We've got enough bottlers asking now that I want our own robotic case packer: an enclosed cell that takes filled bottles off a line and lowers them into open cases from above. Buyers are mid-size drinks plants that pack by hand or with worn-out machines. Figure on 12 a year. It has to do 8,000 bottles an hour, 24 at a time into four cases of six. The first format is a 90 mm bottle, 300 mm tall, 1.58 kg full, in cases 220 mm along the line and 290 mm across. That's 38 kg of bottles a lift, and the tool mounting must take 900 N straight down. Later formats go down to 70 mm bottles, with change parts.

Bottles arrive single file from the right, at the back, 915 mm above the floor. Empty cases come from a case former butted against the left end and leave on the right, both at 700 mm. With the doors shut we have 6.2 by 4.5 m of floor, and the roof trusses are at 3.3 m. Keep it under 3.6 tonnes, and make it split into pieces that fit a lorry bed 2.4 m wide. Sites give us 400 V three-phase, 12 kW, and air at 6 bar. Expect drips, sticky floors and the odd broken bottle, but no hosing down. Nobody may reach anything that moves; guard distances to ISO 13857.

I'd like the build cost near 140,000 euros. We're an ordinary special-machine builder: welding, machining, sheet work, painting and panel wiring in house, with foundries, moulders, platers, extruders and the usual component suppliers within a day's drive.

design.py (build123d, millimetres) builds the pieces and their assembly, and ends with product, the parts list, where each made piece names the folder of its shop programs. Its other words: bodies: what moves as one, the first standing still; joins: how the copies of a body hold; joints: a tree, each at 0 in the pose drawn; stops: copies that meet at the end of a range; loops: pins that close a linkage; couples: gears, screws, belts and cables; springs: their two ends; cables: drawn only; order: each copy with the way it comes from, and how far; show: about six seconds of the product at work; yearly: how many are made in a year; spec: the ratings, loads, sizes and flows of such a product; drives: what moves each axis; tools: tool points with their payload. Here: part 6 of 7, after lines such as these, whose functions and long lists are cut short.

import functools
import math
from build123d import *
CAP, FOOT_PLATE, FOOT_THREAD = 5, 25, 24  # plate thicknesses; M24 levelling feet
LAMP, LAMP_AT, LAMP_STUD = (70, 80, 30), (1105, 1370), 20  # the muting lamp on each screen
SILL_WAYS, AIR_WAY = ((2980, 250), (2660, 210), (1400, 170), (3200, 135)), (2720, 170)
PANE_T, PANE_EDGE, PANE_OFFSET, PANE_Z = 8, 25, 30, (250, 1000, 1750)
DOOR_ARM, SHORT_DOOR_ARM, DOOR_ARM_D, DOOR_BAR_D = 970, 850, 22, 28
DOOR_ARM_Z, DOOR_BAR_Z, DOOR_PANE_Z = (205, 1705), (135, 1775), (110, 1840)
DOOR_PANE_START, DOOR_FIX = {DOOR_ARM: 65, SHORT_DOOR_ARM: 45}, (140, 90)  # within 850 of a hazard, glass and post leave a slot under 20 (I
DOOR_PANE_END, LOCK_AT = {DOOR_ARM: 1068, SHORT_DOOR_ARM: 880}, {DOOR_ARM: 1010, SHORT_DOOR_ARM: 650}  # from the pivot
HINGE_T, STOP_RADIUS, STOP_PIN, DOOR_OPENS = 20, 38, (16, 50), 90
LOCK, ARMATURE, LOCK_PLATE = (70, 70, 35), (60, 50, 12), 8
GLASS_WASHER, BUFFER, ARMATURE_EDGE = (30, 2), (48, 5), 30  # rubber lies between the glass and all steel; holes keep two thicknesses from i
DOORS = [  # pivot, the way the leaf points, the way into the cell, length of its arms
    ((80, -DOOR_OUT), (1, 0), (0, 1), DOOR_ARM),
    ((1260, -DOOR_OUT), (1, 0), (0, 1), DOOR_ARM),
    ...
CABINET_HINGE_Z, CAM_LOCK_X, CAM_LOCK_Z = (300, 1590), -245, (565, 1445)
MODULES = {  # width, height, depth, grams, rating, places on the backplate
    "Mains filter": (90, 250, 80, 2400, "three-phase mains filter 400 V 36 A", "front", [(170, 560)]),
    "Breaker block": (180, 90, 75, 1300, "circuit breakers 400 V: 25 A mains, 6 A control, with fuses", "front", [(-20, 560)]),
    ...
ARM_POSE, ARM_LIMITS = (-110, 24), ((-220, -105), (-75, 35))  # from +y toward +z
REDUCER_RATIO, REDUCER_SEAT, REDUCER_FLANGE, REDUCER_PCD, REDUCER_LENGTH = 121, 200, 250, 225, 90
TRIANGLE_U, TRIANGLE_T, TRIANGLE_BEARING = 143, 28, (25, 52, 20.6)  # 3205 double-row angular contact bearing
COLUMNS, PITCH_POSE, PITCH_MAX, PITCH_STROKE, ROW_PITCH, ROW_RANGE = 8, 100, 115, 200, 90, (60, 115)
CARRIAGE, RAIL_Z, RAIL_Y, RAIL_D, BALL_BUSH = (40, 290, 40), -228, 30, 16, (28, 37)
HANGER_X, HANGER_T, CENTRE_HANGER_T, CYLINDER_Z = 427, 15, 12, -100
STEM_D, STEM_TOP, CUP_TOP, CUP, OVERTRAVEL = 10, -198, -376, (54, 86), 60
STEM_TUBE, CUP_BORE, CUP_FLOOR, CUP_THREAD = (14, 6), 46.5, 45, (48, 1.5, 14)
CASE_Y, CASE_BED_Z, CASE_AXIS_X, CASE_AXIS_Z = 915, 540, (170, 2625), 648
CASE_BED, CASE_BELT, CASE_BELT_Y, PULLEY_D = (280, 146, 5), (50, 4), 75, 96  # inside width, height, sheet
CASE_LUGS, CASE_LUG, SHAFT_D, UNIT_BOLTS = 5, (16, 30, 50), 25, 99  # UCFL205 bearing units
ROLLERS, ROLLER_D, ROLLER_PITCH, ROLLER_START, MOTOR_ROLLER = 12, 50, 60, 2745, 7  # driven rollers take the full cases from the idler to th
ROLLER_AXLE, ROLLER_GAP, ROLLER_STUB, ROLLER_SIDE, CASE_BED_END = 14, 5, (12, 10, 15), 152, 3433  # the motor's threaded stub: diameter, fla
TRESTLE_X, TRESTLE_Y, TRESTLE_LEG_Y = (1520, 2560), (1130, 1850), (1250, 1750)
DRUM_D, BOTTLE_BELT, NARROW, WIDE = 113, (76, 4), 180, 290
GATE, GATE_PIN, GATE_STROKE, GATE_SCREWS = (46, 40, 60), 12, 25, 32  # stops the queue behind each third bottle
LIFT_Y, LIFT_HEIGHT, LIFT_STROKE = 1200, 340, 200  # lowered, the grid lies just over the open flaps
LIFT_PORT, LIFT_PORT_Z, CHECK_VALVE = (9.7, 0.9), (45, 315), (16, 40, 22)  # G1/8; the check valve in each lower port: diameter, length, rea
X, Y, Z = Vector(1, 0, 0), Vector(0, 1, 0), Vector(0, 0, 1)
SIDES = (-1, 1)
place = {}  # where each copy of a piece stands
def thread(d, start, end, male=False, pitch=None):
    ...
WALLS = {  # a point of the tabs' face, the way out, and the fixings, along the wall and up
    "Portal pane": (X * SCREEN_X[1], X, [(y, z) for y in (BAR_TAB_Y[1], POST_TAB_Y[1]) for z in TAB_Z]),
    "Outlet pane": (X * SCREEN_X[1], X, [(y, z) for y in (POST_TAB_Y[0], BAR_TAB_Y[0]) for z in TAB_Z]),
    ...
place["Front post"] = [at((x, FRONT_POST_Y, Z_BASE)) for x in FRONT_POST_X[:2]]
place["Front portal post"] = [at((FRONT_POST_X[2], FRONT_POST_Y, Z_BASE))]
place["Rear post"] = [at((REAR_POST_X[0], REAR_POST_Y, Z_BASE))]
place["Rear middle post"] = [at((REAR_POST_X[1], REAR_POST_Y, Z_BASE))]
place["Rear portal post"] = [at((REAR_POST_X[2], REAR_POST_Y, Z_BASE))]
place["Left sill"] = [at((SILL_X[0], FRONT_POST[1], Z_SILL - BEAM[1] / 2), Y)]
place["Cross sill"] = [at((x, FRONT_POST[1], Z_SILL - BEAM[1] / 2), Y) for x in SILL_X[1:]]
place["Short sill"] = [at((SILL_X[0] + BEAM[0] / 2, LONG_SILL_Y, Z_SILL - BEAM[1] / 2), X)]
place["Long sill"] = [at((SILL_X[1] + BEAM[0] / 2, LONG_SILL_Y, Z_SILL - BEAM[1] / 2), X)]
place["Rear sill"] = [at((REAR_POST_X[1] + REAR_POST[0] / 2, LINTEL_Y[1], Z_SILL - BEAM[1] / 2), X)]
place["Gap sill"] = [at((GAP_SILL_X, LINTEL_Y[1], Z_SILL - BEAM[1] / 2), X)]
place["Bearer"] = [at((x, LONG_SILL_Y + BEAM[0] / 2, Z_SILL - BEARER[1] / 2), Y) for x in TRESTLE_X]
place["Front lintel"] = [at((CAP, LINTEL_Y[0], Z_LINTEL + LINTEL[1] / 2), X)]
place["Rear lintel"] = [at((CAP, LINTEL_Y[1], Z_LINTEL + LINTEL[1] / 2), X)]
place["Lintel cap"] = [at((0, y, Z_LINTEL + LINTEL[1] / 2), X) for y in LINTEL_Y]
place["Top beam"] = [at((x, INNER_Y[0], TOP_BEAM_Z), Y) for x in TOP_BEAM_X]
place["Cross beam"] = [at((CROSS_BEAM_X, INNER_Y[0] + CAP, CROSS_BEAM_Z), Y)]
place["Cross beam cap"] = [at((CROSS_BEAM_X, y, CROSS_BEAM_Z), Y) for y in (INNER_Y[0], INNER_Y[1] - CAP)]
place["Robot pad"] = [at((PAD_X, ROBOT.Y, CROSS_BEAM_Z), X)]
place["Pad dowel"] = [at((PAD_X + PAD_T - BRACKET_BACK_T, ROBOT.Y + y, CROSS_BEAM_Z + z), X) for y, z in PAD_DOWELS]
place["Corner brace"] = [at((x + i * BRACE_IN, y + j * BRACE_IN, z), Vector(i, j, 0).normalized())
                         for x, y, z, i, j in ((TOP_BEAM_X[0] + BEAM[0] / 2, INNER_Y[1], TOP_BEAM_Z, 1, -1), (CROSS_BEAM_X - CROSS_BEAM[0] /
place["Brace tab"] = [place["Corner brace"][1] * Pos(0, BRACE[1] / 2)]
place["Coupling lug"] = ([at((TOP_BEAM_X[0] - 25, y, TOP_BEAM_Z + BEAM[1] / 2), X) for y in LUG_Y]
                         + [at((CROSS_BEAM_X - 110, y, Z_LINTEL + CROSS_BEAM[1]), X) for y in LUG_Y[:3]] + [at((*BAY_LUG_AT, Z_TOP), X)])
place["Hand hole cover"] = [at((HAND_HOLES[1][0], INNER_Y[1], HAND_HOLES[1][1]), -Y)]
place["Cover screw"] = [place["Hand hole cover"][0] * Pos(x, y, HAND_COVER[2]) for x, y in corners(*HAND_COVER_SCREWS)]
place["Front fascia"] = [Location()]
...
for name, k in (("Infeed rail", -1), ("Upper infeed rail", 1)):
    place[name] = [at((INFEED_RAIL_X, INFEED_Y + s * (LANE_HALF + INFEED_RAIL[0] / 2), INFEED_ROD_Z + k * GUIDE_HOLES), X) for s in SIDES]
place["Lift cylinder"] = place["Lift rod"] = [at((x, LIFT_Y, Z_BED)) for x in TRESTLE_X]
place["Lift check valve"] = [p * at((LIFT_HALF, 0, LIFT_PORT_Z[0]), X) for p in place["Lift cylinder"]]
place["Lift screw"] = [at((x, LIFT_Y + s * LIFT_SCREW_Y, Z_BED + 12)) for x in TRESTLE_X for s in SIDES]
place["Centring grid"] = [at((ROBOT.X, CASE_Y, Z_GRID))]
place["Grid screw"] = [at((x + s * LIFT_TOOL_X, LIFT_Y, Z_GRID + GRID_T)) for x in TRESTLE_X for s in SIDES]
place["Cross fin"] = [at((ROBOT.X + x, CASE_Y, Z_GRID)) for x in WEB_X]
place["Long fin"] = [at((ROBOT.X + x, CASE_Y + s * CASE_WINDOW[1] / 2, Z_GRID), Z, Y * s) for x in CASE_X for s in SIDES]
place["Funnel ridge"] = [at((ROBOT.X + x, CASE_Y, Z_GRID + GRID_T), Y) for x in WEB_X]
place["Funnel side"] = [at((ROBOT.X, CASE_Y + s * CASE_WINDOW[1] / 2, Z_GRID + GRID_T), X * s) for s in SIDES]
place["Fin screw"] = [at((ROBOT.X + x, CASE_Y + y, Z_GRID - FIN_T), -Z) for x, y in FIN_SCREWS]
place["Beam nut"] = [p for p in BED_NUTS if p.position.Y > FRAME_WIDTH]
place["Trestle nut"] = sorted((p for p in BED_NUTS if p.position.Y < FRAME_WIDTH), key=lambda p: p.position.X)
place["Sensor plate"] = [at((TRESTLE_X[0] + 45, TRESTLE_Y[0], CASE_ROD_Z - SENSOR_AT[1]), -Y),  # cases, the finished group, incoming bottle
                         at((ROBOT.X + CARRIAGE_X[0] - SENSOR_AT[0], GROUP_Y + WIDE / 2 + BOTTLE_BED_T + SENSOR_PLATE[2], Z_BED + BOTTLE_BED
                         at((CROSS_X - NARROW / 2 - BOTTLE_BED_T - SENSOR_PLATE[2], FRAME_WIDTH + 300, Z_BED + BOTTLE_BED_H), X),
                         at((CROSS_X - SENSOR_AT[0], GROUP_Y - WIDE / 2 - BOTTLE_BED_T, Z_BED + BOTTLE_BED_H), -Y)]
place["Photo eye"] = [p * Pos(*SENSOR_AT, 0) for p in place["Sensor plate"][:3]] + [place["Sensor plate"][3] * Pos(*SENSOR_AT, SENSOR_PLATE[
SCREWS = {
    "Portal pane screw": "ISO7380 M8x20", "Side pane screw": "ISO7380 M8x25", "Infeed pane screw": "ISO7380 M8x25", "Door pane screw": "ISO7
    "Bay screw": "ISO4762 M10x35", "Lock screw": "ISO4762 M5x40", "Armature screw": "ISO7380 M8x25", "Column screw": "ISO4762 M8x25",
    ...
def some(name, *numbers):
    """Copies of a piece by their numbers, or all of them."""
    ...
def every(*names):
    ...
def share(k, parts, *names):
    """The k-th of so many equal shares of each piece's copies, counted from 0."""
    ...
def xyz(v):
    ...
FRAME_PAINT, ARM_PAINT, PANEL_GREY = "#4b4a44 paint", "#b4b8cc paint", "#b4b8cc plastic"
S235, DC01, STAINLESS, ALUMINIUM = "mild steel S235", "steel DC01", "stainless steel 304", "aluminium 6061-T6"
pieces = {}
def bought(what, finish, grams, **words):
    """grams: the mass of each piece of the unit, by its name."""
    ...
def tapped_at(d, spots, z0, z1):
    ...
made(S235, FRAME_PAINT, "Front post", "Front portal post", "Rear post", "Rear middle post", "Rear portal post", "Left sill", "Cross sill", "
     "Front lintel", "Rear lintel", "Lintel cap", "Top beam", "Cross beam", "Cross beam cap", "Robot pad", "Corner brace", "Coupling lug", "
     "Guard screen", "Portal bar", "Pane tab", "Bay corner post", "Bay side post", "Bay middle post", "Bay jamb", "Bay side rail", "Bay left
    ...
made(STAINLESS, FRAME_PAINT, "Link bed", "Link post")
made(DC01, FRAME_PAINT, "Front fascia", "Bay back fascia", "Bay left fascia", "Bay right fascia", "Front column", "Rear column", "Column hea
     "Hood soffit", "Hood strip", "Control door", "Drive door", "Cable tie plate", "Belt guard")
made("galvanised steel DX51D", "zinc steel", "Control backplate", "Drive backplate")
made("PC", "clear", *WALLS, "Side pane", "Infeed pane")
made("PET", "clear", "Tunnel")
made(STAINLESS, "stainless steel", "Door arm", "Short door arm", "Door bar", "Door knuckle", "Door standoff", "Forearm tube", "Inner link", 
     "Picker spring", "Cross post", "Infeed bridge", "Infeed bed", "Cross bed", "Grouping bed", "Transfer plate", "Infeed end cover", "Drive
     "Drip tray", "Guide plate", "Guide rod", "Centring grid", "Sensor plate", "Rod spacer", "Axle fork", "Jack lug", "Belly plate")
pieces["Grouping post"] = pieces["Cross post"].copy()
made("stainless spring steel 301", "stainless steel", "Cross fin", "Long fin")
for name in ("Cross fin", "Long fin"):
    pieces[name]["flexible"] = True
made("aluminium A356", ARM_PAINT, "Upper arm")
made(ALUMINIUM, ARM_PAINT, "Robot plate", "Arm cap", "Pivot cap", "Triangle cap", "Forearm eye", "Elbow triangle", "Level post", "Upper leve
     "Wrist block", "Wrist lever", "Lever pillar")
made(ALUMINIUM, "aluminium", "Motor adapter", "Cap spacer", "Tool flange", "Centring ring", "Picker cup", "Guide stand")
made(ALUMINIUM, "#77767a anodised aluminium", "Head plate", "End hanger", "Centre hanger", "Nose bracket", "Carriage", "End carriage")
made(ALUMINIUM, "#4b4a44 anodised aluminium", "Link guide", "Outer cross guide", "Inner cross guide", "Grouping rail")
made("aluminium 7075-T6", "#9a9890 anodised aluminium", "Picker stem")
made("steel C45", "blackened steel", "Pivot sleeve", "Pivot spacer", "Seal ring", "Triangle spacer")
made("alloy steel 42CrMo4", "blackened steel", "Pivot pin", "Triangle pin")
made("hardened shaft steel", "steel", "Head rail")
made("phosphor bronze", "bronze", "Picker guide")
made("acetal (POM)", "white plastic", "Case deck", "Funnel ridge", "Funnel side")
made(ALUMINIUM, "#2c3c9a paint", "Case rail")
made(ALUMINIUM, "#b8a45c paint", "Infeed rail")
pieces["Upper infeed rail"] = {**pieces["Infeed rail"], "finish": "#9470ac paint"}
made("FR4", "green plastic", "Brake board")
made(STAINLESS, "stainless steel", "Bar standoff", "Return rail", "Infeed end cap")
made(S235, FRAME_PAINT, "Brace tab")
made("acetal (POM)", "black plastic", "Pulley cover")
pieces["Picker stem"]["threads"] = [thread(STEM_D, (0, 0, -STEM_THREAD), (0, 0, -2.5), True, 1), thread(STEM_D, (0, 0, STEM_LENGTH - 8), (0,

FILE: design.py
pieces["Picker cup"]["threads"] = [thread(STEM_D, (0, 0, 0), (0, 0, -STEM_THREAD - 1), pitch=1), thread(CUP_THREAD[0], (0, 0, -CUP[1]), (0, 0, CUP_THREAD[2] - CUP[1]), pitch=CUP_THREAD[1])]

pieces |= {name: {"bought": size} for name, size in SCREWS.items()}
pieces |= {name: {"bought": size} for name, size in {
    "Plate dowel": "ISO2338 10x40", "Arm dowel": "ISO2338 10x36", "Head dowel": "ISO2338 10x24", "Eye pin": "ISO2338 6x40",
    "Jam nut": "ISO4035 M16", "Picker nut": "ISO4035 M16", "Unit nut": "ISO4032 M12", "Link nut": "ISO4035 M6", "Adapter seal": "ORING 104x3",
    "Arm washer": "ISO7089 M12", "Fan nut": "CLINCH M4", "Stand nut": "CLINCH M6", "Belly nut": "CLINCH M6",
    "Pad dowel": "ISO2338 10x36", "Wrist dowel": "ISO2338 10x24"}.items()}
for name in ("Stand nut", "Belly nut"):  # precipitation-hardened, so that they clinch into the infeed's stainless bed
    pieces[name] |= {"material": "stainless steel 17-4PH", "finish": "hardened stainless steel"}
bought("double-row angular contact ball bearing 3205-2RS, 25 x 52 x 20.6", "steel", {"Triangle outer ring": 100, "Triangle inner ring": 80})
bought("large washer M10, ISO 7093", "zinc steel", {"Axle washer": 12})
bought("large washer M6, ISO 7093", "stainless steel", {"Tunnel washer": 3})
for name, d, grams in (("Column washer", 8, 11), ("Bay washer", 10, 16), ("Lever washer", 12, 32)):
    bought(f"thick hardened washer M{d}, DIN 6340", "blackened steel", {name: grams})
for name, arm in (("Door pane", DOOR_ARM), ("Short door pane", SHORT_DOOR_ARM)):
    w, h = DOOR_PANE_END[arm] - DOOR_PANE_START[arm], DOOR_PANE_Z[1] - DOOR_PANE_Z[0]
    bought(f"toughened safety glass {w} x {h} x {PANE_T}, drilled and edged", "clear", {name: round(w * h * PANE_T * 0.0025, -2)}, material="glass")
bought("cabinet door seal, EPDM foam strip 8 x 25, self-adhesive, off the roll", "black rubber", {"Door seal": 140}, material="foam")
bought("emergency stop station, two openers, with reset and door release buttons, 24 V 3 A", "yellow plastic", {"Stop station": 380})
bought("spacer sleeve 9 x 16 x 75", "aluminium", {"Lane spacer": 28})
bought("stopper air cylinder 20 x 25, spring return, pin 12", "aluminium", {"Gate cylinder": 230, "Gate pin": 60})
bought("levelling foot M24, pad 110, with lock nut", "stainless steel", {"Levelling foot": 1300}, threads=[thread(FOOT_THREAD, (0, 0, Z_FOOT_PLATE), (0, 0, 140), True)])
for d, grams, names in ((8, 6, ("Pane nut", "Column nut", "Beam nut", "Trestle nut")), (10, 10, ["Bay nut"])):
    bought(f"blind rivet nut M{d}, countersunk head, wall 3.5 to 6.5", "zinc steel", dict.fromkeys(names, grams), threads=tapped_at(d, [(0, 0)], 1 - d, -2 * d))
for name, under, grams in (("Pane sleeve", 0, 10), ("Door pane sleeve", GLASS_WASHER[1], 11), ("Armature sleeve", BUFFER[1], 12)):
    bought(f"pane fixing M8: steel sleeve and washer 26 in a flanged EPDM bush 16 x {PANE_T + under}", "stainless steel", {name: grams})
bought("EPDM washer 16 x 30 x 2", "black rubber", {"Glass washer": 1}, material="rubber EPDM")
bought("EPDM buffer washer 16 x 48 x 5, 50 Shore A", "black rubber", {"Armature buffer": 9}, material="rubber EPDM")
bought("cable grommet for a hole of 25, wall 5", "black rubber", {"Grommet": 3}, material="rubber NBR")
bought("grommet sleeve for a hole of 25, cut to length", "black rubber", {"Column grommet": 20}, material="rubber NBR")
bought("cable grommet for a hole of 25, wall 10", "black rubber", {"Beam grommet": 4}, material="rubber NBR")
bought("cable grommet for a hole of 25, wall 6", "black rubber", {"Post grommet": 3}, material="rubber NBR")
bought("bond-on cable clip for 10, 8 and 8 mm", "black plastic", {"Arm cable clip": 8})
bought("bond-on stand-off cable clip for 10, 8 and 8 mm", "black plastic", {"Cheek cable clip": 18})
bought("clamp-on cable clip for a tube of 32, for 10, 8 and 8 mm", "black plastic", {"Forearm cable clip": 10})
bought("cable grommet for a hole of 16, wall 3", "black rubber", {"Screen grommet": 1}, material="rubber NBR")
bought("earth boss M6 to weld on, with ring lug, lock washer and nut", "zinc steel", {"Earth stud": 40}, material=S235)
bought("flanged plain bush 16 x 18 x 32", "black plastic", {"Door bush": 4})
bought("shoulder screw 16 x 40, M12, ISO 7379", "stainless steel", {"Hinge screw": 110}, threads=[thread(12, (0, 0, 0), (0, 0, -18), True)])
bought("coded magnetic guard lock 24 V 6 W, 500 N, two safety outputs", "black plastic", {"Guard lock": 600})
for (curtain, mirror_column), arm, grams in zip(CURTAINS, ("a T-arm, for entry", "an L-arm, for exit"), (1200, 850)):
    bought(f"safety light curtain 24 V 4 W, 450 high, resolution 30, with two crossed muting sensors on {arm}", "black plastic", {curtain: grams})
    bought(f"passive mirror column for the light curtain, with two muting reflectors on {arm}", "black plastic", {mirror_column: grams - 150})
bought("LED muting lamp 24 V 1 W, stud M20 x 1.5", PANEL_GREY, {"Muting lamp": 110}, threads=[thread(LAMP_STUD, (0, 0, 0), (0, 0, -12), True, 1.5)])
bought("lock nut M20 x 1.5", "dark grey plastic", {"Lamp nut": 2}, threads=[thread(LAMP_STUD, (0, 0, 0), (0, 0, 5), pitch=1.5)])
bought("coded armature for the guard lock", "red plastic", {"Lock armature": 220}, threads=tapped_at(8, [(0, 0)], 0, ARMATURE[2] - 1))
bought("weld-on lift-off hinge 11 x 120", FRAME_PAINT, {"Hinge pin half": 52, "Hinge eye half": 42}, material=S235)
bought("quarter-turn cabinet lock 19 x 22, cam 36", "chrome", {"Cam lock barrel": 35, "Cam lock plug": 22, "Cam lock cam": 16})
pieces["Cam lock barrel"]["threads"] = [thread(19, (0, 0, 0), (0, 0, -22), True, 1)]
bought("panel nut M19 x 1", "zinc steel", {"Cam lock nut": 4}, threads=[thread(19, (0, 0, 0), (0, 0, 4), pitch=1)])
bought("15 inch touch panel 24 V 25 W", PANEL_GREY, {"Touch screen": 4200}, threads=tapped_at(4, HMI_SCREWS, 0, 8))
bought("cabinet filter grille 255 x 255", PANEL_GREY, {"Air filter": 600}, threads=tapped_at(4, FILTER_SCREWS, 0, 8))
bought("roof filter fan 148 x 148, 24 V 8 W", PANEL_GREY, {"Roof fan": 450})
for head, finish, what, contacts, rating, grams in (
        ("Push button", "grey plastic", "push button head 22 mm", "Button contacts", "contact block 24 V 3 A with fixing ring", (20, 30)),
        ("Stop button", "red plastic", "emergency stop head 22 mm, mushroom 40", "Stop contacts", "emergency stop contact block, two openers, 24 V 3 A, with fixing ring", (45, 45)),
        ("Switch handle", "black plastic", "lockable handle for a main switch", "Main switch", "main switch, three poles, 400 V 32 A, with fixing ring", (110, 240))):
    bought(what, finish, {head: grams[0]}, threads=[thread(22, (0, 0, 0), (0, 0, -16), True, 1)])
    bought(rating, "dark grey plastic", {contacts: grams[1]}, threads=[thread(22, (0, 0, 0), (0, 0, -15), pitch=1)])
bought("cable gland M25 x 1.5", "dark grey plastic", {"Gland": 18}, threads=[thread(25, (0, 0, 0), (0, 0, -10), True, 1.5)])
bought("lock nut M25 x 1.5", "dark grey plastic", {"Gland nut": 3}, threads=[thread(25, (0, 0, 0), (0, 0, 5), pitch=1.5)])
bought("sealing pin 14 for a cable gland M25, polyamide", "dark grey plastic", {"Gland plug": 4})
for name, (*_, grams, rating, _, _) in MODULES.items():
    bought(rating, "grey plastic", {name: grams})
bought("hexagon standoff M3 x 10, male and female", "brass", {"Board standoff": 2}, threads=[thread(3, (0, 0, 0), (0, 0, -6), True), thread(3, (0, 0, 10), (0, 0, 3))])
bought("cycloidal reducer 121:1, 1570 Nm, with main bearings and seal", "steel",
       {"Reducer case": 9000, "Reducer output": 11000, "Reducer input": 900, "Reducer bearing": 800, "Reducer seal": 100})
pieces["Reducer case"]["threads"] = tapped_at(8, ADAPTER_SCREWS, -REDUCER_LENGTH, 17 - REDUCER_LENGTH)
pieces["Reducer output"]["threads"] = tapped_at(12, OUTPUT_SCREWS, OUTPUT_FACE, OUTPUT_FACE - 25) + tapped_at(8, [(0, 0)], OUTPUT_FACE + 6, OUTPUT_FACE - 19)
bought("synchronous servo motor 400 V 4.4 kW, 14 Nm at 3000 rpm, 24 V brake 24 Nm, multi-turn encoder", FRAME_PAINT,
       {"Arm motor housing": 5200, "Arm motor stator": 10500, "Arm motor rotor": 7000, "Arm motor brake": 1900, "Arm motor encoder": 200, "Arm motor bearing": 290})
pieces["Arm motor stator"]["finish"] = "copper"
bought("parallel key 10 x 8 x 45, DIN 6885", "steel", {"Motor key": 27})
bought("parallel key 8 x 7 x 40, DIN 6885", "steel", {"Shaft key": 17})
bought("taper roller bearing 32006, 30 x 55 x 17", "steel", {"Taper cup": 55, "Taper cone": 115})
bought("shaft seal 40 x 55 x 7, NBR", "black rubber", {"Pivot seal": 14}, material="rubber NBR")
bought("shaft seal 45 x 60 x 8, NBR", "black rubber", {"Input seal": 18}, material="rubber NBR")
bought("rod end M16, male, ISO 12240-4", "steel", {"Rod end": 170, "Rod end ball": 50})
pieces["Rod end"]["threads"] = [thread(16, (26, 0, 0), (66, 0, 0), True)]
bought("electric cylinder 25 x 200: ball screw, servo motor 24 V 90 W with its driver and absolute encoder, separate plugs for logic and for power, 245 N", "aluminium", {"Pitch cylinder": 950, "Pitch rod": 260})
pieces["Pitch cylinder"]["threads"] = [thread(22, (0, 0, 0), (0, 0, 22), True, 1.5)]
pieces["Pitch rod"]["threads"] = [thread(10, (0, 0, ROD_SHOULDER), (0, 0, ROD_SHOULDER + 22), True, 1.25)]
bought("linear ball bush LM16UU, 16 x 28 x 37", "steel", {"Ball bush": 70})
for name, size, grams in (("Short link pin", "8 x 6", 10), ("Long link pin", "8 x 12", 12)):
    bought(f"hardened shoulder screw {size}, M6, ISO 7379", "blackened steel", {name: grams}, threads=[thread(6, (0, 0, 0), (0, 0, -11), True)])
bought("spacer sleeve 8 x 14 x 6", "white plastic", {"Link spacer": 1})
bought("gripper insert for bottle necks, M48 x 1.5, 2.5 bar: acetal cage with centring bell, EPDM membrane", "white plastic", {"Picker cage": 42, "Picker sleeve": 9})
pieces["Picker cage"]["threads"] = [thread(CUP_THREAD[0], (0, 0, -CUP[1]), (0, 0, CUP_THREAD[2] - 3 - CUP[1]), True, CUP_THREAD[1])]
pieces["Picker sleeve"]["finish"] = "black rubber"
bought("push-in elbow 6 mm, M10 x 1 female", "black plastic", {"Picker elbow": 15}, threads=[thread(STEM_D, (0, 0, 0), (0, 0, 9), pitch=1)])
bought("air manifold with 25 push-in ports", "aluminium", {"Air manifold": 750}, threads=tapped_at(6, [(x, 0) for x, _ in MANIFOLD_SCREWS], 0, -14))
bought("pneumatic valve island 24 V 8 W: fieldbus node with two bus ports for the pitch cylinders and three sensor inputs; regulator, pressure switch and piloted check valve for the grippers", "light grey plastic", {"Valve island": 900})
bought("retro-reflective laser sensor M18, 24 V 1 W, 1 ms", "chrome", {"Jam sensor": 70}, threads=[thread(18, (0, 0, 0), (0, 0, HANGER_T + 6), True, 1)])
bought("sensor nut M18 x 1", "chrome", {"Sensor nut": 6}, threads=[thread(18, (0, 0, 0), (0, 0, 4), pitch=1)])
bought("self-adhesive micro-prism reflector 260 x 30", "white plastic", {"Jam reflector": 27})
for name, colour, grams in (("Infeed belt", "#f06a64", 950), ("Second infeed belt", "#1c14d8", 950), ("Link belt", "#4b4a44", 900), ("Cross belt", "#9a9a9a", 1250)):
    bought("low-friction toothed conveyor belt 76 x 4 with tracking groove and pin joint", colour + " plastic", {name: grams}, material="TPU")
bought("low-friction toothed conveyor belt 256 x 4, 3500 long, with flights 216 wide at 100, tracking grooves and pin joint", "#9a9a9a plastic", {"Grouping belt": 5500}, material="TPU")
bought("timing belt 50 AT10, 5210 long, with five pairs of welded lugs and pin joint", "#3c7a34 plastic", {"Case belt": 1900}, material="TPU")
bought("shoulder screw 5 x 6, M4, 12.9", "blackened steel", {"Deck slide screw": 3.4}, threads=[thread(4, (0, 0, 0), (0, 0, -8), True)])
bought("conveyor roller 50 x 280 on ball bearings, with Poly-V head 43, axle 14 tapped M8", "zinc steel", {"Roller axle": 330, "Roller shell": 560})
bought("motor roller 50 x 280, 24 V 50 W, 1.27 Nm, 1 m/s, with its driver and Poly-V head 43", "zinc steel", {"Motor roller axle": 1500, "Motor roller shell": 560})
ROLLER_THREADS = [thread(8, (0, 0, s * CASE_BED[0] / 2), (0, 0, s * (CASE_BED[0] / 2 - 15))) for s in SIDES]
pieces["Roller axle"]["threads"] = ROLLER_THREADS
pieces["Motor roller axle"]["threads"] = [ROLLER_THREADS[0], thread(ROLLER_STUB[0], (0, 0, CASE_BED[0] / 2), (0, 0, CASE_BED[0] / 2 + ROLLER_STUB[2]), True, 1)]
bought("thin nut M12 x 1", "zinc steel", {"Roller nut": 7}, threads=[thread(ROLLER_STUB[0], (0, 0, 0), (0, 0, 6), pitch=1)])
bought("elastic Poly-V belt PJ 256, three ribs", "black rubber", {"Roller belt": 6}, material="rubber EPDM")
for kind, inside in (("Narrow", NARROW), ("Wide", WIDE)):
    bought(f"synchronous drum motor 113 x {inside}, 400 V 0.7 kW, 60 Nm, with encoder, toothed shell and tracking rings", "stainless steel", {kind + " motor axle": 35 * inside, kind + " motor drum": 18 * inside})
    bought(f"idler drum 113 x {inside} on ball bearings, with tracking rings", "stainless steel", {kind + " idler axle": 4 * inside, kind + " idler drum": 18 * inside})
    pieces[kind + " idler axle"]["threads"] = [thread(10, (0, 0, s * inside / 2), (0, 0, s * (inside / 2 - 20))) for s in SIDES]
    pieces[kind + " motor axle"]["threads"] = tapped_at(10, [(0, 0)], -inside / 2 - AXLE_END, 20 - inside / 2 - AXLE_END)
bought("timing pulley AT10, 30 teeth, bore 25 with keyway", "aluminium", {"Case pulley": 1100}, threads=[thread(6, (0, 16, CASE_BELT[0] / 2 + 8), (0, 25, CASE_BELT[0] / 2 + 8))])
bought("oval flange bearing unit UCFL205", "dark grey paint", {"Bearing unit": 450, "Bearing unit ring": 190})
pieces["Bearing unit ring"]["threads"] = [thread(6, (0, SHAFT_D / 2, RING_SCREW_Z), (0, 16.8, RING_SCREW_Z))]
bought("bevel gear servo motor 400 V 1.5 kW, 80 Nm, hollow shaft 25, with encoder", "black paint", {"Case gear motor": 15000, "Case gear output": 2200})
bought("star knob 40, M8 x 25", "black plastic", {"Star knob": 30}, threads=[thread(8, (0, 0, 0), (0, 0, 25), True)])
bought("guided air cylinder 40 x 200 with two reed switches 24 V", "aluminium", {"Lift cylinder": 4200, "Lift rod": 1900})
pieces["Lift cylinder"]["threads"] = [thread(LIFT_PORT[0], (LIFT_HALF, 0, LIFT_PORT_Z[0]), (LIFT_HALF - 7, 0, LIFT_PORT_Z[0]), pitch=LIFT_PORT[1])]
bought("piloted non-return valve G1/8, with two push-in ports of 8 and a pilot port of 4", "aluminium", {"Lift check valve": 30}, threads=[thread(LIFT_PORT[0], (0, 0, 0), (0, 0, -6), True, LIFT_PORT[1])])
pieces["Lift rod"]["threads"] = tapped_at(8, [(s * LIFT_TOOL_X, 0) for s in SIDES], LIFT_HEIGHT + 14, LIFT_HEIGHT + 2)
bought("diffuse photo sensor M18, 24 V 1 W", "chrome", {"Photo eye": 60}, threads=[thread(18, (0, 0, 0), (0, 0, 10), True, 1)])

# ---------------------------------------------------------------- Bodies
BEARING_SEAT = ("Pivot sleeve", "Sleeve screw", "Taper cup", "Pivot seal")
BEARING_STACK = ("Pivot spacer", "Taper cone", "Seal ring")
DOOR_ARMS, DOOR_PANES = every("Door arm", "Short door arm"), every("Door pane", "Short door pane")
CARRIAGES = some("End carriage", 1) + some("Carriage") + some("End carriage", 2)
ZIGZAG = [link for pair in zip(some("Inner link"), some("Outer link")) for link in pair]
PIVOT_CAPS = [some("Pivot cap", 1, 2, 4, 5) + some("Pivot screw", 1, 2, 4, 5), some("Pivot cap", 3, 6, 7) + some("Pivot screw", 3, 6, 7, 8)]
FITTINGS = every("Picker elbow")
DRUMS = {"Link": ("Narrow", 1), "Infeed": ("Narrow", 2), "Cross": ("Narrow", 3), "Grouping": ("Wide", 1)}
BELTS = {"Link": every("Link belt"), "Infeed": every("Infeed belt", "Second infeed belt"), "Cross": every("Cross belt"), "Grouping": every("Grouping belt")}
ROLLER_AXLES, ROLLER_SHELLS = (some(name)[:MOTOR_ROLLER - 1] + some("Motor " + name.lower()) + some(name)[MOTOR_ROLLER - 1:] for name in ("Roller axle", "Roller shell"))


def drum(line, part):
    kind, k = DRUMS[line]
    return f"{kind} {part}-{k}"


bodies = {"frame": every("Front post")}
for k, side in enumerate(BOTH):
    bodies[side + " upper arm"] = share(k, 2, "Upper arm", "Reducer output", "Arm screw", "Arm washer", "Arm dowel", "Cap spacer", "Arm cap", "Arm cap screw") + share(k, 4, *BEARING_SEAT)
    bodies[side + " rotor"] = share(k, 2, "Reducer input", "Arm motor rotor", "Motor key")
    bodies[side + " forearm"] = share(k, 2, "Forearm tube", "Forearm eye", "Eye pin") + share(k, 4, *BEARING_STACK) + share(k + 2, 4, *BEARING_STACK) + PIVOT_CAPS[k]
bodies["front forearm"] += some("Pivot pin", 1, 2)
bodies["rear upper arm"] += every("Arm cable clip")
bodies["rear forearm"] += some("Pivot pin", 3) + every("Triangle pin", "Triangle spacer", "Triangle cap", "Triangle inner ring", "Forearm cable clip")
bodies["triangle"] = every("Elbow triangle", "Triangle outer ring") + [c for name in ("Rod spacer", "Rod screw", "Rod end ball") for c in some(name, 2, 3)]
bodies["upper rod"] = every("Upper level rod") + share(0, 2, "Rod end", "Jam nut")
bodies["lower rod"] = every("Lower level rod") + share(1, 2, "Rod end", "Jam nut")
bodies["wrist"] = (every("Wrist block", "Wrist lever", "Lever pillar", "Lever washer", "Lever screw", "Wrist dowel", "Centring ring", "Tool flange", "Tool screw", "Head plate", "Head screw", "Head dowel", "End hanger",
                         "Centre hanger", "Nose bracket", "Hanger screw", "Pitch cylinder", "Head rail", "Rail screw", "Centring fork", "Fork screw", "Air manifold",
                         "Valve island", "Island screw", "Jam sensor", "Sensor nut", "Jam reflector") + share(1, 2, *BEARING_SEAT) + share(3, 4, "Rod spacer", "Rod screw", "Rod end ball"))
for k in range(COLUMNS):
    pin = share(k // 2, 4, "Long link pin", "Link spacer") if k % 2 else some("Short link pin", k // 2 + 1)
    bodies[f"carriage {k + 1}"] = [CARRIAGES[k]] + share(k, COLUMNS, "Ball bush", "Picker guide", "Picker nut") + pin
    bodies[f"link {k + 1}"] = [ZIGZAG[k]] + ([] if k % 2 else [copy for j in (k - 1, k) if j >= 0 for copy in (f"Short link pin-{5 + j}", f"Link nut-{1 + j}")])
bodies["carriage 1"] += some("Pitch rod", 1)
bodies["carriage 8"] += some("Pitch rod", 2)
for k in range(len(PICKERS)):
    bodies[f"carriage {k // 3 + 1}"] += some("Picker spring", k + 1)
    bodies[f"picker {k + 1}"] = share(k, len(PICKERS), "Picker stem", "Picker cup", "Picker cage", "Picker sleeve", "Picker elbow")
for k in range(len(DOORS)):
    bodies[f"guard door {k + 1}"] = (DOOR_ARMS[2 * k:2 * k + 2] + [DOOR_PANES[k]]
                                     + share(k, len(DOORS), "Door bar", "Door knuckle", "Door bush", "Door standoff", "Bar standoff", "Glass washer", "Door pane sleeve",
                                             "Door pane screw", "Lock armature", "Armature buffer", "Armature sleeve", "Armature screw"))
CABINET_DOORS = {"control door": "Control door-1", "drive door": "Drive door-1"}
for k, (body, door) in enumerate(CABINET_DOORS.items()):
    bodies[body] = [door] + share(k, 2, "Door seal", "Hinge eye half", "Cam lock barrel", "Cam lock nut", "Air filter") + share(k + 1, 3, "Bezel screw") + some("Earth stud", k + 5)
bodies["control door"] += every("Touch screen", "Push button", "Button contacts", "Stop button", "Stop contacts", "Switch handle", "Main switch", "Cable tie plate") + share(0, 3, "Bezel screw")
for k in range(len(CAM_LOCKS)):
    bodies[f"cam lock {k + 1}"] = share(k, len(CAM_LOCKS), "Cam lock plug", "Cam lock cam")
for line in BOTTLE_LINES:
    bodies[line.lower() + " drum"], bodies[line.lower() + " idler"] = [drum(line, "motor drum")], [drum(line, "idler drum")]
bodies["case drive"] = every("Drive shaft", "Case gear output") + share(0, 2, "Case pulley", "Pulley screw", "Bearing unit ring", "Ring screw") + some("Shaft key", 1, 2, 5)
bodies["case idler"] = every("Idler shaft") + share(1, 2, "Case pulley", "Pulley screw", "Bearing unit ring", "Ring screw") + some("Shaft key", 3, 4)
bodies |= {f"roller {k}": [shell] for k, shell in enumerate(ROLLER_SHELLS, 1)}
bodies["centring frame"] = every("Lift rod", "Centring grid", "Grid screw", "Cross fin", "Long fin", "Funnel ridge", "Funnel side", "Fin screw")
bodies["bottle gate"] = every("Gate pin")

# ---------------------------------------------------------------- Joins
joins = []


def join(how, ones, others):
    """Shares the longer list out over the shorter one, in order."""
    count = max(len(ones), len(others))
    joins.extend([ones[k * len(ones) // count], others[k * len(others) // count], how] for k in range(count))


def weld(ones, *lists):
    for others in lists:
        join("weld", ones, others)


FRONT_POSTS, REAR_POSTS = every("Front post", "Front portal post"), every("Rear post", "Rear middle post", "Rear portal post")
SILLS = every("Left sill", "Cross sill")
BAY_POSTS = some("Bay corner post", 1) + some("Bay side post", 1) + some("Bay corner post", 2, 3) + some("Bay side post", 2) + some("Bay corner post", 4)
weld(SILLS, FRONT_POSTS, REAR_POSTS)
weld(every("Short sill"), SILLS[:2])
weld(every("Long sill"), SILLS[1:], every("Bearer"))
weld(every("Rear sill"), REAR_POSTS[1:], every("Bearer"), every("Cross leg"))
weld(every("Front lintel"), FRONT_POSTS, some("Lintel cap", 1), every("Top beam"), some("Cross beam cap", 1), every("Fascia former"), some("Corner brace", 2), some("Lock plate", 1, 2, 3))
weld(every("Rear lintel"), REAR_POSTS, some("Lintel cap", 2), every("Top beam"), some("Cross beam cap", 2), some("Corner brace", 1))
weld(every("Cross beam"), every("Cross beam cap"), every("Robot pad"), some("Corner brace", 2), some("Coupling lug", 7, 8, 9))
weld(some("Corner brace", 2), every("Brace tab"))
weld(some("Top beam", 1), some("Corner brace", 1), some("Coupling lug", 1, 2, 3, 4, 5, 6))
weld(some("Top beam", 2), every("Hood boss"))
weld(every("Bay left fascia"), some("Coupling lug", 10))
weld(every("Front fascia"), every("Fascia former"), every("Front lintel"))
weld(FRONT_POSTS, every("Kick plate"), some("Hinge plate", 1, 2, 3, 4, 5, 6))
weld(every("Guard screen"), FRONT_POSTS[1:], REAR_POSTS[1:])
weld(every("Guard bar"), FRONT_POSTS[1:], REAR_POSTS[1:])
weld(every("Portal bar"), SILLS[2:], some("Guard screen", 2))
weld(every("Gap sill"), REAR_POSTS[1:2])
INLET_FRAME = [SILLS[1], "Guard screen-1"]
weld(every("Pane tab"), 2 * every("Portal bar") + 2 * REAR_POSTS[2:] + 2 * FRONT_POSTS[2:] + 2 * every("Portal bar") + 2 * FRONT_POSTS[1:2] + INLET_FRAME
     + 2 * REAR_POSTS[1:2] + INLET_FRAME + 2 * REAR_POSTS[1:2] + every("Gap sill", "Rear lintel"))
weld(FRONT_POSTS[1:], every("Front foot plate"))
weld(REAR_POSTS[1:], every("Rear foot plate"))
weld(SILLS[:1], some("Small foot plate", 1, 2))
weld(every("Case leg"), 2 * SILLS[:1] + 2 * SILLS[1:2] + every("Long sill") + some("Bearer", 2))
weld(every("Case leg"), every("Case seat"))
weld(every("Trestle leg"), every("Bearer"), every("Trestle beam"))
weld(every("Cross leg"), every("Cross seat"))
weld(every("Bay side rail"), BAY_POSTS[:2] + BAY_POSTS[3:5], BAY_POSTS[1:3] + BAY_POSTS[4:])
weld(every("Bay left rail", "Bay right rail"), BAY_POSTS[2::3], every("Bay middle post"))
weld(every("Bay jamb"), every("Bay left rail"), BAY_POSTS[2:3], some("Hinge plate", 8))
weld(every("Bay left rail"), some("Hinge plate", 7))
weld(every("Bay back beam"), BAY_POSTS[2::3], every("Bay middle post"), every("Bay jamb"), every("Bay cross beam"), some("Bay rib", 1, 2, 3), some("Lock plate", 4, 5))
weld(some("Bay cross beam", 1, 3), BAY_POSTS[:2] + BAY_POSTS[3:5], some("Bay rib", 4, 5, 6, 7))
weld(every("Bay cross beam"), every("Bay cleat"))
weld(some("Bay cross beam", 3), some("Lock plate", 6))
weld(every("Bay back fascia"), some("Bay rib", 1, 2, 3))
weld(every("Bay left fascia", "Bay right fascia"), some("Bay rib", 4, 5, 6, 7), every("Bay back fascia"))
weld(some("Bay corner post", 4, 3), some("Hinge plate", 9, 10, 11, 12))
weld(BAY_POSTS[4:], every("Bay kick plate"), every("Bay front stub", "Bay beam stub"))
weld(BAY_POSTS[1:3] + BAY_POSTS[4:], every("Bay foot plate"))
weld(every("Infeed beam"), every("Bay beam stub", "Bay front stub", "Bay upright", "Stand stub"))
weld(some("Bay side rail", 4), every("Bay upright", "Stand rail"))
weld(every("Stand leg"), every("Leg cap"), every("Stand stub"), every("Stand tie"), some("Small foot plate", 3, 4))
weld(every("Stand tie"), every("Stand rail"))
weld(every("Curtain post"), ["Case bed-1", "Guard screen-2"])
weld(every("Door stop"), every("Hinge plate"))
weld(DOOR_ARMS, every("Door bar"), every("Door knuckle"), every("Door standoff"))
weld(every("Door bar"), every("Bar standoff"))
weld(every("Front column", "Rear column"), every("Column floor"), every("Column ceiling"), every("Column header"), every("Backplate pillar"), every("Hinge pin half"),
     every("Hood side"), every("Hood soffit"))
weld(every("Column sill"), every("Column floor"))
weld(every("Hood"), every("Hood side", "Hood strip", "Roof plate", "Hood pad", "Column header"))
weld(list(CABINET_DOORS.values()), every("Hinge eye half"))
weld(every("Earth stud"), 2 * every("Front column") + 2 * every("Rear column") + list(CABINET_DOORS.values()) + 2 * every("Rear sill") + BAY_POSTS[3:4])
weld(every("Cable tie plate"), every("Control door"))
weld(every("Bracket cheek"), every("Bracket back"), every("Bracket front"))
weld(every("Link post"), every("Link bed"))
weld(every("Cross bed"), some("Transfer plate", 1), some("Sensor plate", 3), every("Cross post"))
weld(every("Grouping bed"), some("Transfer plate", 2), some("Sensor plate", 2, 4), every("Grouping post"), every("Return rail"))
weld(every(*[line + " bed" for line in BOTTLE_LINES]), every("Axle fork"), every("Jack lug"))
weld(some("Trestle beam", 1), some("Sensor plate", 1))
weld(every("Infeed bed"), every("Infeed end cover", "Infeed bridge"))
weld(every("Infeed end cover"), every("Infeed end cap"))
weld(every("Case bed"), every("Torque pillar", "Belt guard", "Tunnel boss"))
weld(every("Guide plate"), every("Guide rod"))
join("press", every("Door knuckle"), every("Door bush"))
join("crimp", every("Pane nut"), [BAY_POSTS[k] for k in (0, 1, 1, 2, 4, 5) for _ in PANE_Z])
join("crimp", every("Column nut"), every("Front portal post", "Rear portal post"))
for nut, tubes in (("Bay nut", "Rear lintel"), ("Beam nut", "Infeed beam"), ("Trestle nut", "Trestle beam")):
    join("crimp", every(nut), every(tubes))
join("press", every("Fan nut"), every("Hood"))
join("press", every("Gland plug"), some("Gland", *SPARE_GLANDS))
join("press", every("Stand nut"), every("Case bed", "Infeed bed"))
join("press", every("Belly nut"), every("Infeed bed"))
join("press", every("Robot pad"), every("Pad dowel"))
join("press", every("Wrist block"), every("Wrist dowel"))
join("glue", every("Head plate"), every("Centring ring"))  # retaining compound
join("glue", list(CABINET_DOORS.values()), every("Door seal"))
join("press", every("Robot plate"), every("Plate dowel"))
join("press", every("Reducer output"), every("Arm dowel"))
join("press", every("Tool flange"), every("Head dowel"))
PIVOT_HOUSINGS = every("Upper arm") + 2 * every("Wrist block")
for name in ("Taper cup", "Pivot seal"):
    join("press", PIVOT_HOUSINGS, every(name))
join("glue", every("Forearm tube"), every("Forearm eye"))
join("press", every("Forearm eye"), every("Eye pin"))
join("glue", every("Elbow triangle"), every("Triangle outer ring"))  # retaining compound, as for the ball bushes
join("glue", CARRIAGES, every("Ball bush"))
join("glue", some("End hanger", 1), every("Jam reflector"))
join("glue", some("Upper arm", 2), every("Arm cable clip"))
join("glue", some("Bracket cheek", 2), every("Cheek cable clip"))
join("clamp", some("Forearm tube", 3), every("Forearm cable clip"))
join("snap", (len(SILL_WAYS) + 1) * every("Rear sill") + every("Front lintel", "Rear lintel") + 3 * every("Infeed beam"), every("Grommet"))
join("snap", every("Rear portal post"), every("Column grommet"))
join("snap", every("Guard screen"), every("Screen grommet"))
join("snap", every("Cross beam"), every("Beam grommet"))
join("snap", every("Rear middle post"), every("Post grommet"))
join("press", every("Motor adapter"), every("Input seal"))
join("press", every("Motor adapter"), every("Adapter seal"))  # the O-ring is stretched into its groove

# ---------------------------------------------------------------- Joints
joints, stops, loops, couples, springs = [], [], [], [], []


def joint(name, on, moves, point, axis, span=None, ends=(), kind="hinge", **words):
    """ends: the two copies that meet at each end of the span."""
    joints.append({"name": name, "type": kind, "on": on, "moves": moves, "at": xyz(point), "axis": xyz(axis), **({"range": list(span)} if span else {}), **words})
    stops.extend({"joint": name, "at": value, "between": pair} for value, pair in zip(span or (), ends))


def loop(first, second, point, axis=X, **words):
    loops.append({"between": [first, second], "at": xyz(point), "axis": xyz(axis), **words})


for k, side in enumerate(BOTH):
    joint(side + " shoulder", "frame", side + " upper arm", SHOULDERS[k], X, [limit - ARM_POSE[k] for limit in ARM_LIMITS[k]])
    joint(side + " rotor", "frame", side + " rotor", SHOULDERS[k], X)
    joint(side + " elbow", side + " upper arm", side + " forearm", ELBOWS[k], X)
    couples.append({"follows": side + " rotor", "drive": side + " shoulder", "ratio": REDUCER_RATIO, "between": share(k, 2, "Reducer input", "Reducer output"), "unit": True})
joint("wrist", "rear forearm", "wrist", WRIST_PINS[1], X)
joint("triangle", "rear forearm", "triangle", ELBOWS[1] + X * TRIANGLE_U, X)
joint("upper rod", "frame", "upper rod", BALLS[0], X)
joint("lower rod", "triangle", "lower rod", BALLS[2], X)
loop("front forearm", "wrist", WRIST_PINS[0])
loop("upper rod", "triangle", BALLS[1])
loop("lower rod", "wrist", BALLS[3])
for k, x in enumerate(CARRIAGE_X):
    carriage_body, link_body, middle = f"carriage {k + 1}", f"link {k + 1}", WRIST + Vector(x, 0, RAIL_Z)
    if k < COLUMNS - 1:
        joint(carriage_body, "wrist", carriage_body, middle, X, kind="slide")
        loop(link_body, f"link {k + 2}", WRIST + LINK_JOINTS[k], Y)
    else:
        joint("pitch", "wrist", carriage_body, middle, X, PITCH_RANGE, 2 * [["Pitch rod-2", "Pitch cylinder-2"]], "slide")
    joint(link_body, carriage_body, link_body, middle + Y * LINK_Y[k % 2], Y)
loop("wrist", "link 5", WRIST + LINK_JOINTS[3], Y, type="slot", along=xyz(Z))
for k, (x, y) in enumerate(PICKERS, 1):
    carriage_body, seat = f"carriage {(k + 2) // 3}", WRIST + Vector(x, y, CUP_TOP)
    joint(f"picker {k}", carriage_body, f"picker {k}", seat, Z, (0, OVERTRAVEL), [[FITTINGS[k - 1], f"Picker guide-{k}"], [f"Picker stem-{k}", f"Picker guide-{k}"]], "slide")
    springs.append({"copy": f"Picker spring-{k}", "from": [f"picker {k}", xyz(seat)], "to": [carriage_body, xyz(seat + Z * SPRING_LENGTH)]})
for k, (pivot, along, inward, _) in enumerate(DOORS, 1):
    joint(f"guard door {k}", "frame", f"guard door {k}", (*pivot, DOOR_ARM_Z[0]), Vector(*inward).cross(Vector(*along)), (0, DOOR_OPENS),
          [[f"Lock armature-{k}", f"Guard lock-{k}"], [f"Door knuckle-{2 * k}", f"Door stop-{2 * k}"]], holds_by="hand")
for k, ((body, door), side) in enumerate(zip(CABINET_DOORS.items(), BOTH)):
    way, locks = COLUMNS_AT[side][1], [f"cam lock {2 * k + j}" for j in (1, 2)]
    joint(body, "frame", body, on_column(side, *HINGE_AT, CABINET_HINGE_Z[0]), way.cross(X), (0, 180), 2 * [[door, f"{side.capitalize()} column-1"]],
          holds_by="hand", after={lock: 90 for lock in locks})
    for lock, z in zip(locks, CAM_LOCK_Z):
        joint(lock, body, lock, on_column(side, CAM_LOCK_X, 0, z), way, holds_by=[f"Cam lock {part}-{lock[-1]}" for part in ("plug", "barrel")])
for line, (start, way, length, *_) in BOTTLE_LINES.items():
    name = line.lower()
    for part, distance in ((" drum", 0), (" idler", length)):
        joint(name + part, "frame", name + part, start + way * distance + Z * DRUM_Z, way.cross(Z))
    couples += [{"follows": name + " idler", "drive": name + " drum", "between": [drum(line, "idler drum"), drum(line, "motor drum")], "belt": belt} for belt in BELTS[line]]
for name, x in zip(("case drive", "case idler"), CASE_AXIS_X):
    joint(name, "frame", name, (x, CASE_Y, CASE_AXIS_Z), Y)
couples += [{"follows": "case idler", "drive": "case drive", "between": some("Case pulley", k + 2, k), "belt": f"Case belt-{k}"} for k in (1, 2)]
for k, x in enumerate(ROLLER_X, 1):
    joint(f"roller {k}", "frame", f"roller {k}", (x, CASE_Y, ROLLER_Z), Y)
for k in [*range(MOTOR_ROLLER - 1, 0, -1), *range(MOTOR_ROLLER + 1, ROLLERS + 1)]:  # outward from the motor roller
    before = k + 1 if k < MOTOR_ROLLER else k - 1
    couples.append({"follows": f"roller {k}", "drive": f"roller {before}", "between": [ROLLER_SHELLS[k - 1], ROLLER_SHELLS[before - 1]], "belt": f"Roller belt-{min(k, before)}"})
joint("centring frame", "frame", "centring frame", (TRESTLE_X[0], LIFT_Y, Z_GRID), Z, (0, LIFT_STROKE), 2 * [["Lift rod-1", "Lift cylinder-1"]], "slide")

joint("bottle gate", "frame", "bottle gate", GATE_FACE, -X, (0, GATE_STROKE), 2 * [["Gate pin-1", "Gate cylinder-1"]], "slide")

drives = [{"joint": side + " shoulder", "by": share(k, 2, "Arm motor stator", "Arm motor rotor"), "rated": 1300, "peak": 2000, "speed": 120, "brake": True} for k, side in enumerate(BOTH)]
drives += [{"joint": line.lower() + " drum", "by": [drum(line, "motor axle"), drum(line, "motor drum")], "rated": 60, "peak": 120, "speed": 600} for line in BOTTLE_LINES]
drives += [{"joint": "case drive", "by": every("Case gear motor", "Case gear output"), "rated": 80, "peak": 160, "speed": 1000},
           {"joint": f"roller {MOTOR_ROLLER}", "by": every("Motor roller axle", "Motor roller shell"), "rated": 1.27, "peak": 3.2, "speed": 2290},
           {"joint": "pitch", "by": ["Pitch cylinder-2", "Pitch rod-2"], "rated": 490, "peak": 590, "speed": 300},  # two electric cylinders in step
           {"joint": "bottle gate", "by": ["Gate cylinder-1", "Gate pin-1"], "rated": 150, "peak": 170, "speed": 500},  # 20 mm at 6 bar, less its spring
           {"joint": "centring frame", "by": ["Lift cylinder-1", "Lift rod-1"], "rated": 1200, "peak": 1500, "speed": 300}]  # two cylinders of 40 mm

# ---------------------------------------------------------------- Order of assembly
def put(parts, way=Z, travel=100):
    return [{"put": parts, "from": xyz(way), "travel": travel}]


def steer(parts, *moves):
    """The moves lead from the place outward."""
    return [{"put": parts, "path": [xyz(move) for move in moves]}]


def carry(name, *moves):
    return steer(["@" + name], *moves)


def fit(parts, travel=60, sign=1):
    """Brings copies in along their own z axes, those of one direction together."""
    ways = {}
    for copy in parts:
        name, k = copy.rsplit("-", 1)
        ways.setdefault(tuple(xyz(Plane(place[name][int(k) - 1]).z_dir * sign)), []).append(copy)
    return [step for way, alike in ways.items() for step in put(alike, way, travel)]


def one_by_one(parts, way=Z, travel=100):
    return [step for part in parts for step in put([part], way, travel)]


def group(name, *steps):
    return [{"group": name, "steps": [step for some_steps in steps for step in some_steps]}]


def wind(bands):
    """Each band is laid round in its place, and its ends are joined there."""
    return [{"put": [band], "in_place": "wound"} for band in bands]


def wall_steps(name, *moves, fixings_too=False):
    """A clear wall and its four fixings."""
    k = list(WALLS).index(name)
    fixings = every("Pane sleeve")[4 * k:4 * k + 4], share(k, len(WALLS), "Portal pane screw")
    steps = steer(every(name), *moves or [WALLS[name][1] * 60])
    return steps + [step for parts in fixings for step in (steer(parts, *moves) if fixings_too else fit(parts))]


def frame_steps():
    bay_washers = [step for k, side in enumerate((1, 1, -1)) for step in steer(share(k, 3, "Bay washer"), Y * 60, X * 100 * side, Z * 300)]
    column_washers = [step for k, side in enumerate(SIDES) for step in steer(share(k, 2, "Column washer"), X * 100, Y * 400 * side)]
    return group(
        "front frame", put(FRONT_POSTS + REAR_POSTS), put(SILLS, Z, 1800), put(every("Short sill", "Long sill", "Rear sill", "Gap sill"), Z, 1800), put(every("Bearer"), Z, 300),
        put(every("Case leg", "Trestle leg", "Cross leg"), Z, 300), put(every("Case seat", "Trestle beam", "Cross seat")), put(some("Sensor plate", 1), -Y),
        put(every("Portal bar")), put(every("Guard screen"), Z, 600), put(every("Guard bar"), X),
        put(every("Front lintel", "Rear lintel")), put(every("Lintel cap"), -X), put(every("Top beam", "Cross beam"), Z, 350), put(every("Cross beam cap"), Z, 350),
        put(every("Robot pad"), X), put(every("Corner brace", "Hood boss") + every("Coupling lug")[:-1], Z, 300), put(every("Brace tab")), put(every("Fascia former"), -Y, 150), put(every("Front fascia"), -Y, 250),
        put(every("Kick plate") + share(0, 2, "Hinge plate"), -Y), put(share(0, 2, "Door stop")), put(share(0, 2, "Lock plate"), -Z),
        fit(every("Pane tab")), put(share(1, 2, "Curtain post"), -X), fit(some("Earth stud", 7, 8)),
        put(every("Front foot plate", "Rear foot plate") + share(0, 2, "Small foot plate"), -Z), put(some("Levelling foot", 1, 2, 3, 4, 9, 10), -Z),
        fit(every("Bay nut", "Column nut", "Trestle nut"), 30),
    ) + put(["@front frame"]) + fit(every("Hand hole cover")) + fit(every("Cover screw")) + wall_steps("Portal pane") + wall_steps("Outlet pane") + group(
        "rear bay", put(BAY_POSTS + every("Bay middle post")), put(every("Bay side rail"), -Z, 250), put(every("Bay left rail", "Bay right rail"), -Z, 250), put(every("Bay jamb"), Y),
        put(every("Bay upright")), put(every("Infeed beam"), Z, 1200), put(every("Bay beam stub", "Bay front stub"), X, 1800),
        put(every("Stand rail"), X), put(every("Stand tie"), X), put(every("Stand stub")), put(every("Stand leg"), X, 600), put(every("Leg cap")),
        put(every("Bay back beam")), put(every("Bay cross beam")), put(every("Bay cleat", "Bay rib")), put(every("Bay back fascia"), Y, 150),
        put(every("Bay left fascia"), -X), put(every("Bay right fascia"), X), put(every("Coupling lug")[-1:]), put(every("Bay kick plate") + some("Hinge plate", 11, 12), X), put(some("Hinge plate", 7, 8, 9, 10), Y),
        put(share(1, 2, "Door stop")), fit(some("Earth stud", 9)),
        one_by_one(share(1, 2, "Lock plate"), -Z), put(every("Bay foot plate") + share(1, 2, "Small foot plate"), -Z), put(some("Levelling foot", 5, 6, 7, 8, 11, 12), -Z),
        fit(every("Pane nut", "Beam nut"), 30),
    ) + put(["@rear bay"], Y) + bay_washers + fit(every("Bay screw")) + steer(every("Infeed pane"), X * -600, Y * -150, Z * 2100) + fit(every("Pane sleeve")[-6:]) + fit(every("Infeed pane screw")) + group(
        "portal", put(every("Front column", "Rear column")), put(every("Column floor"), -Z), put(every("Column ceiling")), fit(every("Column header", "Column sill")),
        fit(every("Backplate pillar"), 400, -1), fit(some("Earth stud", 1, 2, 3, 4)), put(every("Hood soffit")), put(every("Hood")), put(every("Fan nut"), -Z, 20),
        put(every("Hood strip"), -X), put(every("Hood side"), X), put(every("Roof plate", "Hood pad")),
    ) + put(["@portal"], X, 300) + column_washers + fit(every("Column screw", "Hood screw")) + fit(every("Grommet", "Screen grommet", "Beam grommet", "Post grommet"), 15) + fit(every("Column grommet"), 170)


def conveyor_steps():
    steps = []
    ways_out = {"Link": [Z * 20, X * 2600], "Infeed": [Z * 400], "Cross": [Z * 20, Y * 2200], "Grouping": [Z * 20, X * -3200]}
    extras = {"Link": put(every("Link post"), Z, 200), "Infeed": fit(share(1, 2, "Stand nut") + every("Belly nut"), 20) + put(every("Infeed end cover"), X) + put(every("Infeed bridge", "Infeed end cap")),
              "Cross": put(some("Sensor plate", 3) + some("Transfer plate", 1) + every("Cross post"), Z, 200) + fit(some("Photo eye", 3), 60, -1),
              "Grouping": put(some("Sensor plate", 2, 4) + some("Transfer plate", 2) + every("Grouping post"), Z, 200) + put(every("Return rail"), -Z) + fit(some("Photo eye", 2, 4), 60, -1)}
    for k, line in enumerate(BOTTLE_LINES):
        way = BOTTLE_LINES[line][1]
        drums = [put([drum(line, end + " axle"), drum(line, end + " drum")], side, 180) for end, side in (("motor", -way), ("idler", -Z))]
        jacks = [step for j, side in enumerate(SIDES) for step in steer(some("Jack screw", 2 * k + j + 1), way * -30, Z.cross(way) * 200 * side)]
        belly = put(every("Belly plate"), -Z) + fit(every("Belly screw")) if line == "Infeed" else []
        steps += group(line.lower() + " conveyor", put(every(line + " bed")), fit(share(k, 4, "Axle fork")), put(share(k, 4, "Jack lug")), extras[line], *drums,
                       fit(share(k, 4, "Axle washer")), fit(share(k, 4, "Axle screw")), wind(BELTS[line]), jacks, belly)
        steps += carry(line.lower() + " conveyor", *ways_out[line])
        steps += steer(share(k, 4, "Bed screw"), Z * 260, Y * 2200) if line == "Cross" else fit(share(k, 4, "Bed screw"), 180)
    for k in (0, 1):
        steps += steer(share(k, 2, "Link guide"), Z * 10, X * 2600) + steer(share(k, 4, "Lane screw"), Z * 40, X * 2600)
    steps += put(every("Grouping rail")) + put(share(1, 2, "Lane screw"), Z, 1300)
    steps += put(share(0, 2, "Outer cross guide", "Inner cross guide")) + put(every("Gate cylinder", "Gate pin")) + fit(every("Gate screw")) + put(every("Lane spacer"))
    steps += put(share(1, 2, "Outer cross guide", "Inner cross guide")) + fit(every("Tier screw"), 120)
    shafts = []
    for k, shaft in enumerate(("Drive shaft", "Idler shaft")):
        shafts += group(shaft.lower(), put(every(shaft)), put(some("Shaft key", 2 * k + 1, 2 * k + 2)), fit(share(k, 2, "Case pulley"), 280), put(share(k, 2, "Pulley screw")))
        shafts += put(["@" + shaft.lower()], Z, 150)
    rollers = group("rollers", *[put(list(pair)) for pair in zip(ROLLER_AXLES, ROLLER_SHELLS)], *[put(every("Roller belt")[k::2], -Y, 40) for k in (0, 1)]) + put(["@rollers"])
    steps += group("case conveyor", put(every("Case bed")), fit(share(0, 2, "Stand nut"), 20), put(every("Torque pillar"), Y), put(every("Belt guard"), -Z, 150),
                   fit(every("Tunnel boss")), put(share(0, 2, "Curtain post")), shafts,
                   *[fit(share(k, 4, "Bearing unit", "Bearing unit ring"), 180) for k in range(4)], fit(every("Ring screw")), fit(every("Unit screw")), fit(every("Unit nut"), 20),
                   put(some("Shaft key", 5)), put(every("Case gear motor", "Case gear output"), Y, 120), fit(every("Torque screw")),
                   rollers, fit(every("Roller screw", "Roller nut")), put(every("Case deck", "Pulley cover")), fit(every("Deck screw", "Deck slide screw")), wind(every("Case belt")))
    steps += carry("case conveyor", Z * 20, X * -3500) + fit(every("Case bed screw"), 180)
    for k in range(4):
        out, rails = Y * SIDES[k % 2], share(k % 2, 2, *(["Case rail"] if k < 2 else ["Infeed rail", "Upper infeed rail"]))
        steps += group(f"guide {k + 1}", put(share(k, 4, "Guide plate")), put(share(k, 4, "Guide rod"), out), put(rails, -out), fit(share(k, 4, "Guide screw")),
                       put(share(k, 4, "Guide stand"), out, 120), fit(share(k, 4, "Star knob")))
        steps += carry(f"guide {k + 1}", Z * 300, *([out * -150, X * -3500] if k < 2 else [])) + fit(share(k, 4, "Stand screw"), 30)
    steps += put(every("Drip tray")) + fit(every("Tray screw")) + fit(some("Photo eye", 1), 60, -1)
    for k in (0, 1):
        steps += put(share(k, 2, "Lift cylinder", "Lift rod"), Z, 400) + fit(share(k, 2, "Lift check valve"), 30)
    steps += fit(every("Lift screw"), 400) + group("centring frame", put(every("Centring grid")), put(every("Funnel ridge", "Funnel side")),
                                                   put(every("Cross fin", "Long fin"), -Z), fit(every("Fin screw"), 120))
    return steps + put(["@centring frame"]) + fit(every("Grid screw"))


def pivot_steps(k):
    """Sleeve, spacer, bearings and seals go into the k-th pivot's bore."""
    steps = put(share(k, 4, "Pivot sleeve"), X, 120) + fit(share(k, 4, "Sleeve screw")) + put(share(k, 4, "Pivot spacer"), X, 120)
    for end in (2 * k, 2 * k + 1):
        steps += fit(share(end, 8, "Taper cup", "Taper cone"))
    return steps + fit(share(k, 4, "Pivot seal")) + fit(share(k, 4, "Seal ring"))


def level_rod_steps(k, rod):
    ends = [put(share(j, 4, "Rod end", "Rod end ball"), -STUD_WAYS[j]) for j in (2 * k, 2 * k + 1)]
    return group(rod.lower(), put(every(rod)), fit(share(k, 2, "Jam nut"), 30, -1), *ends)
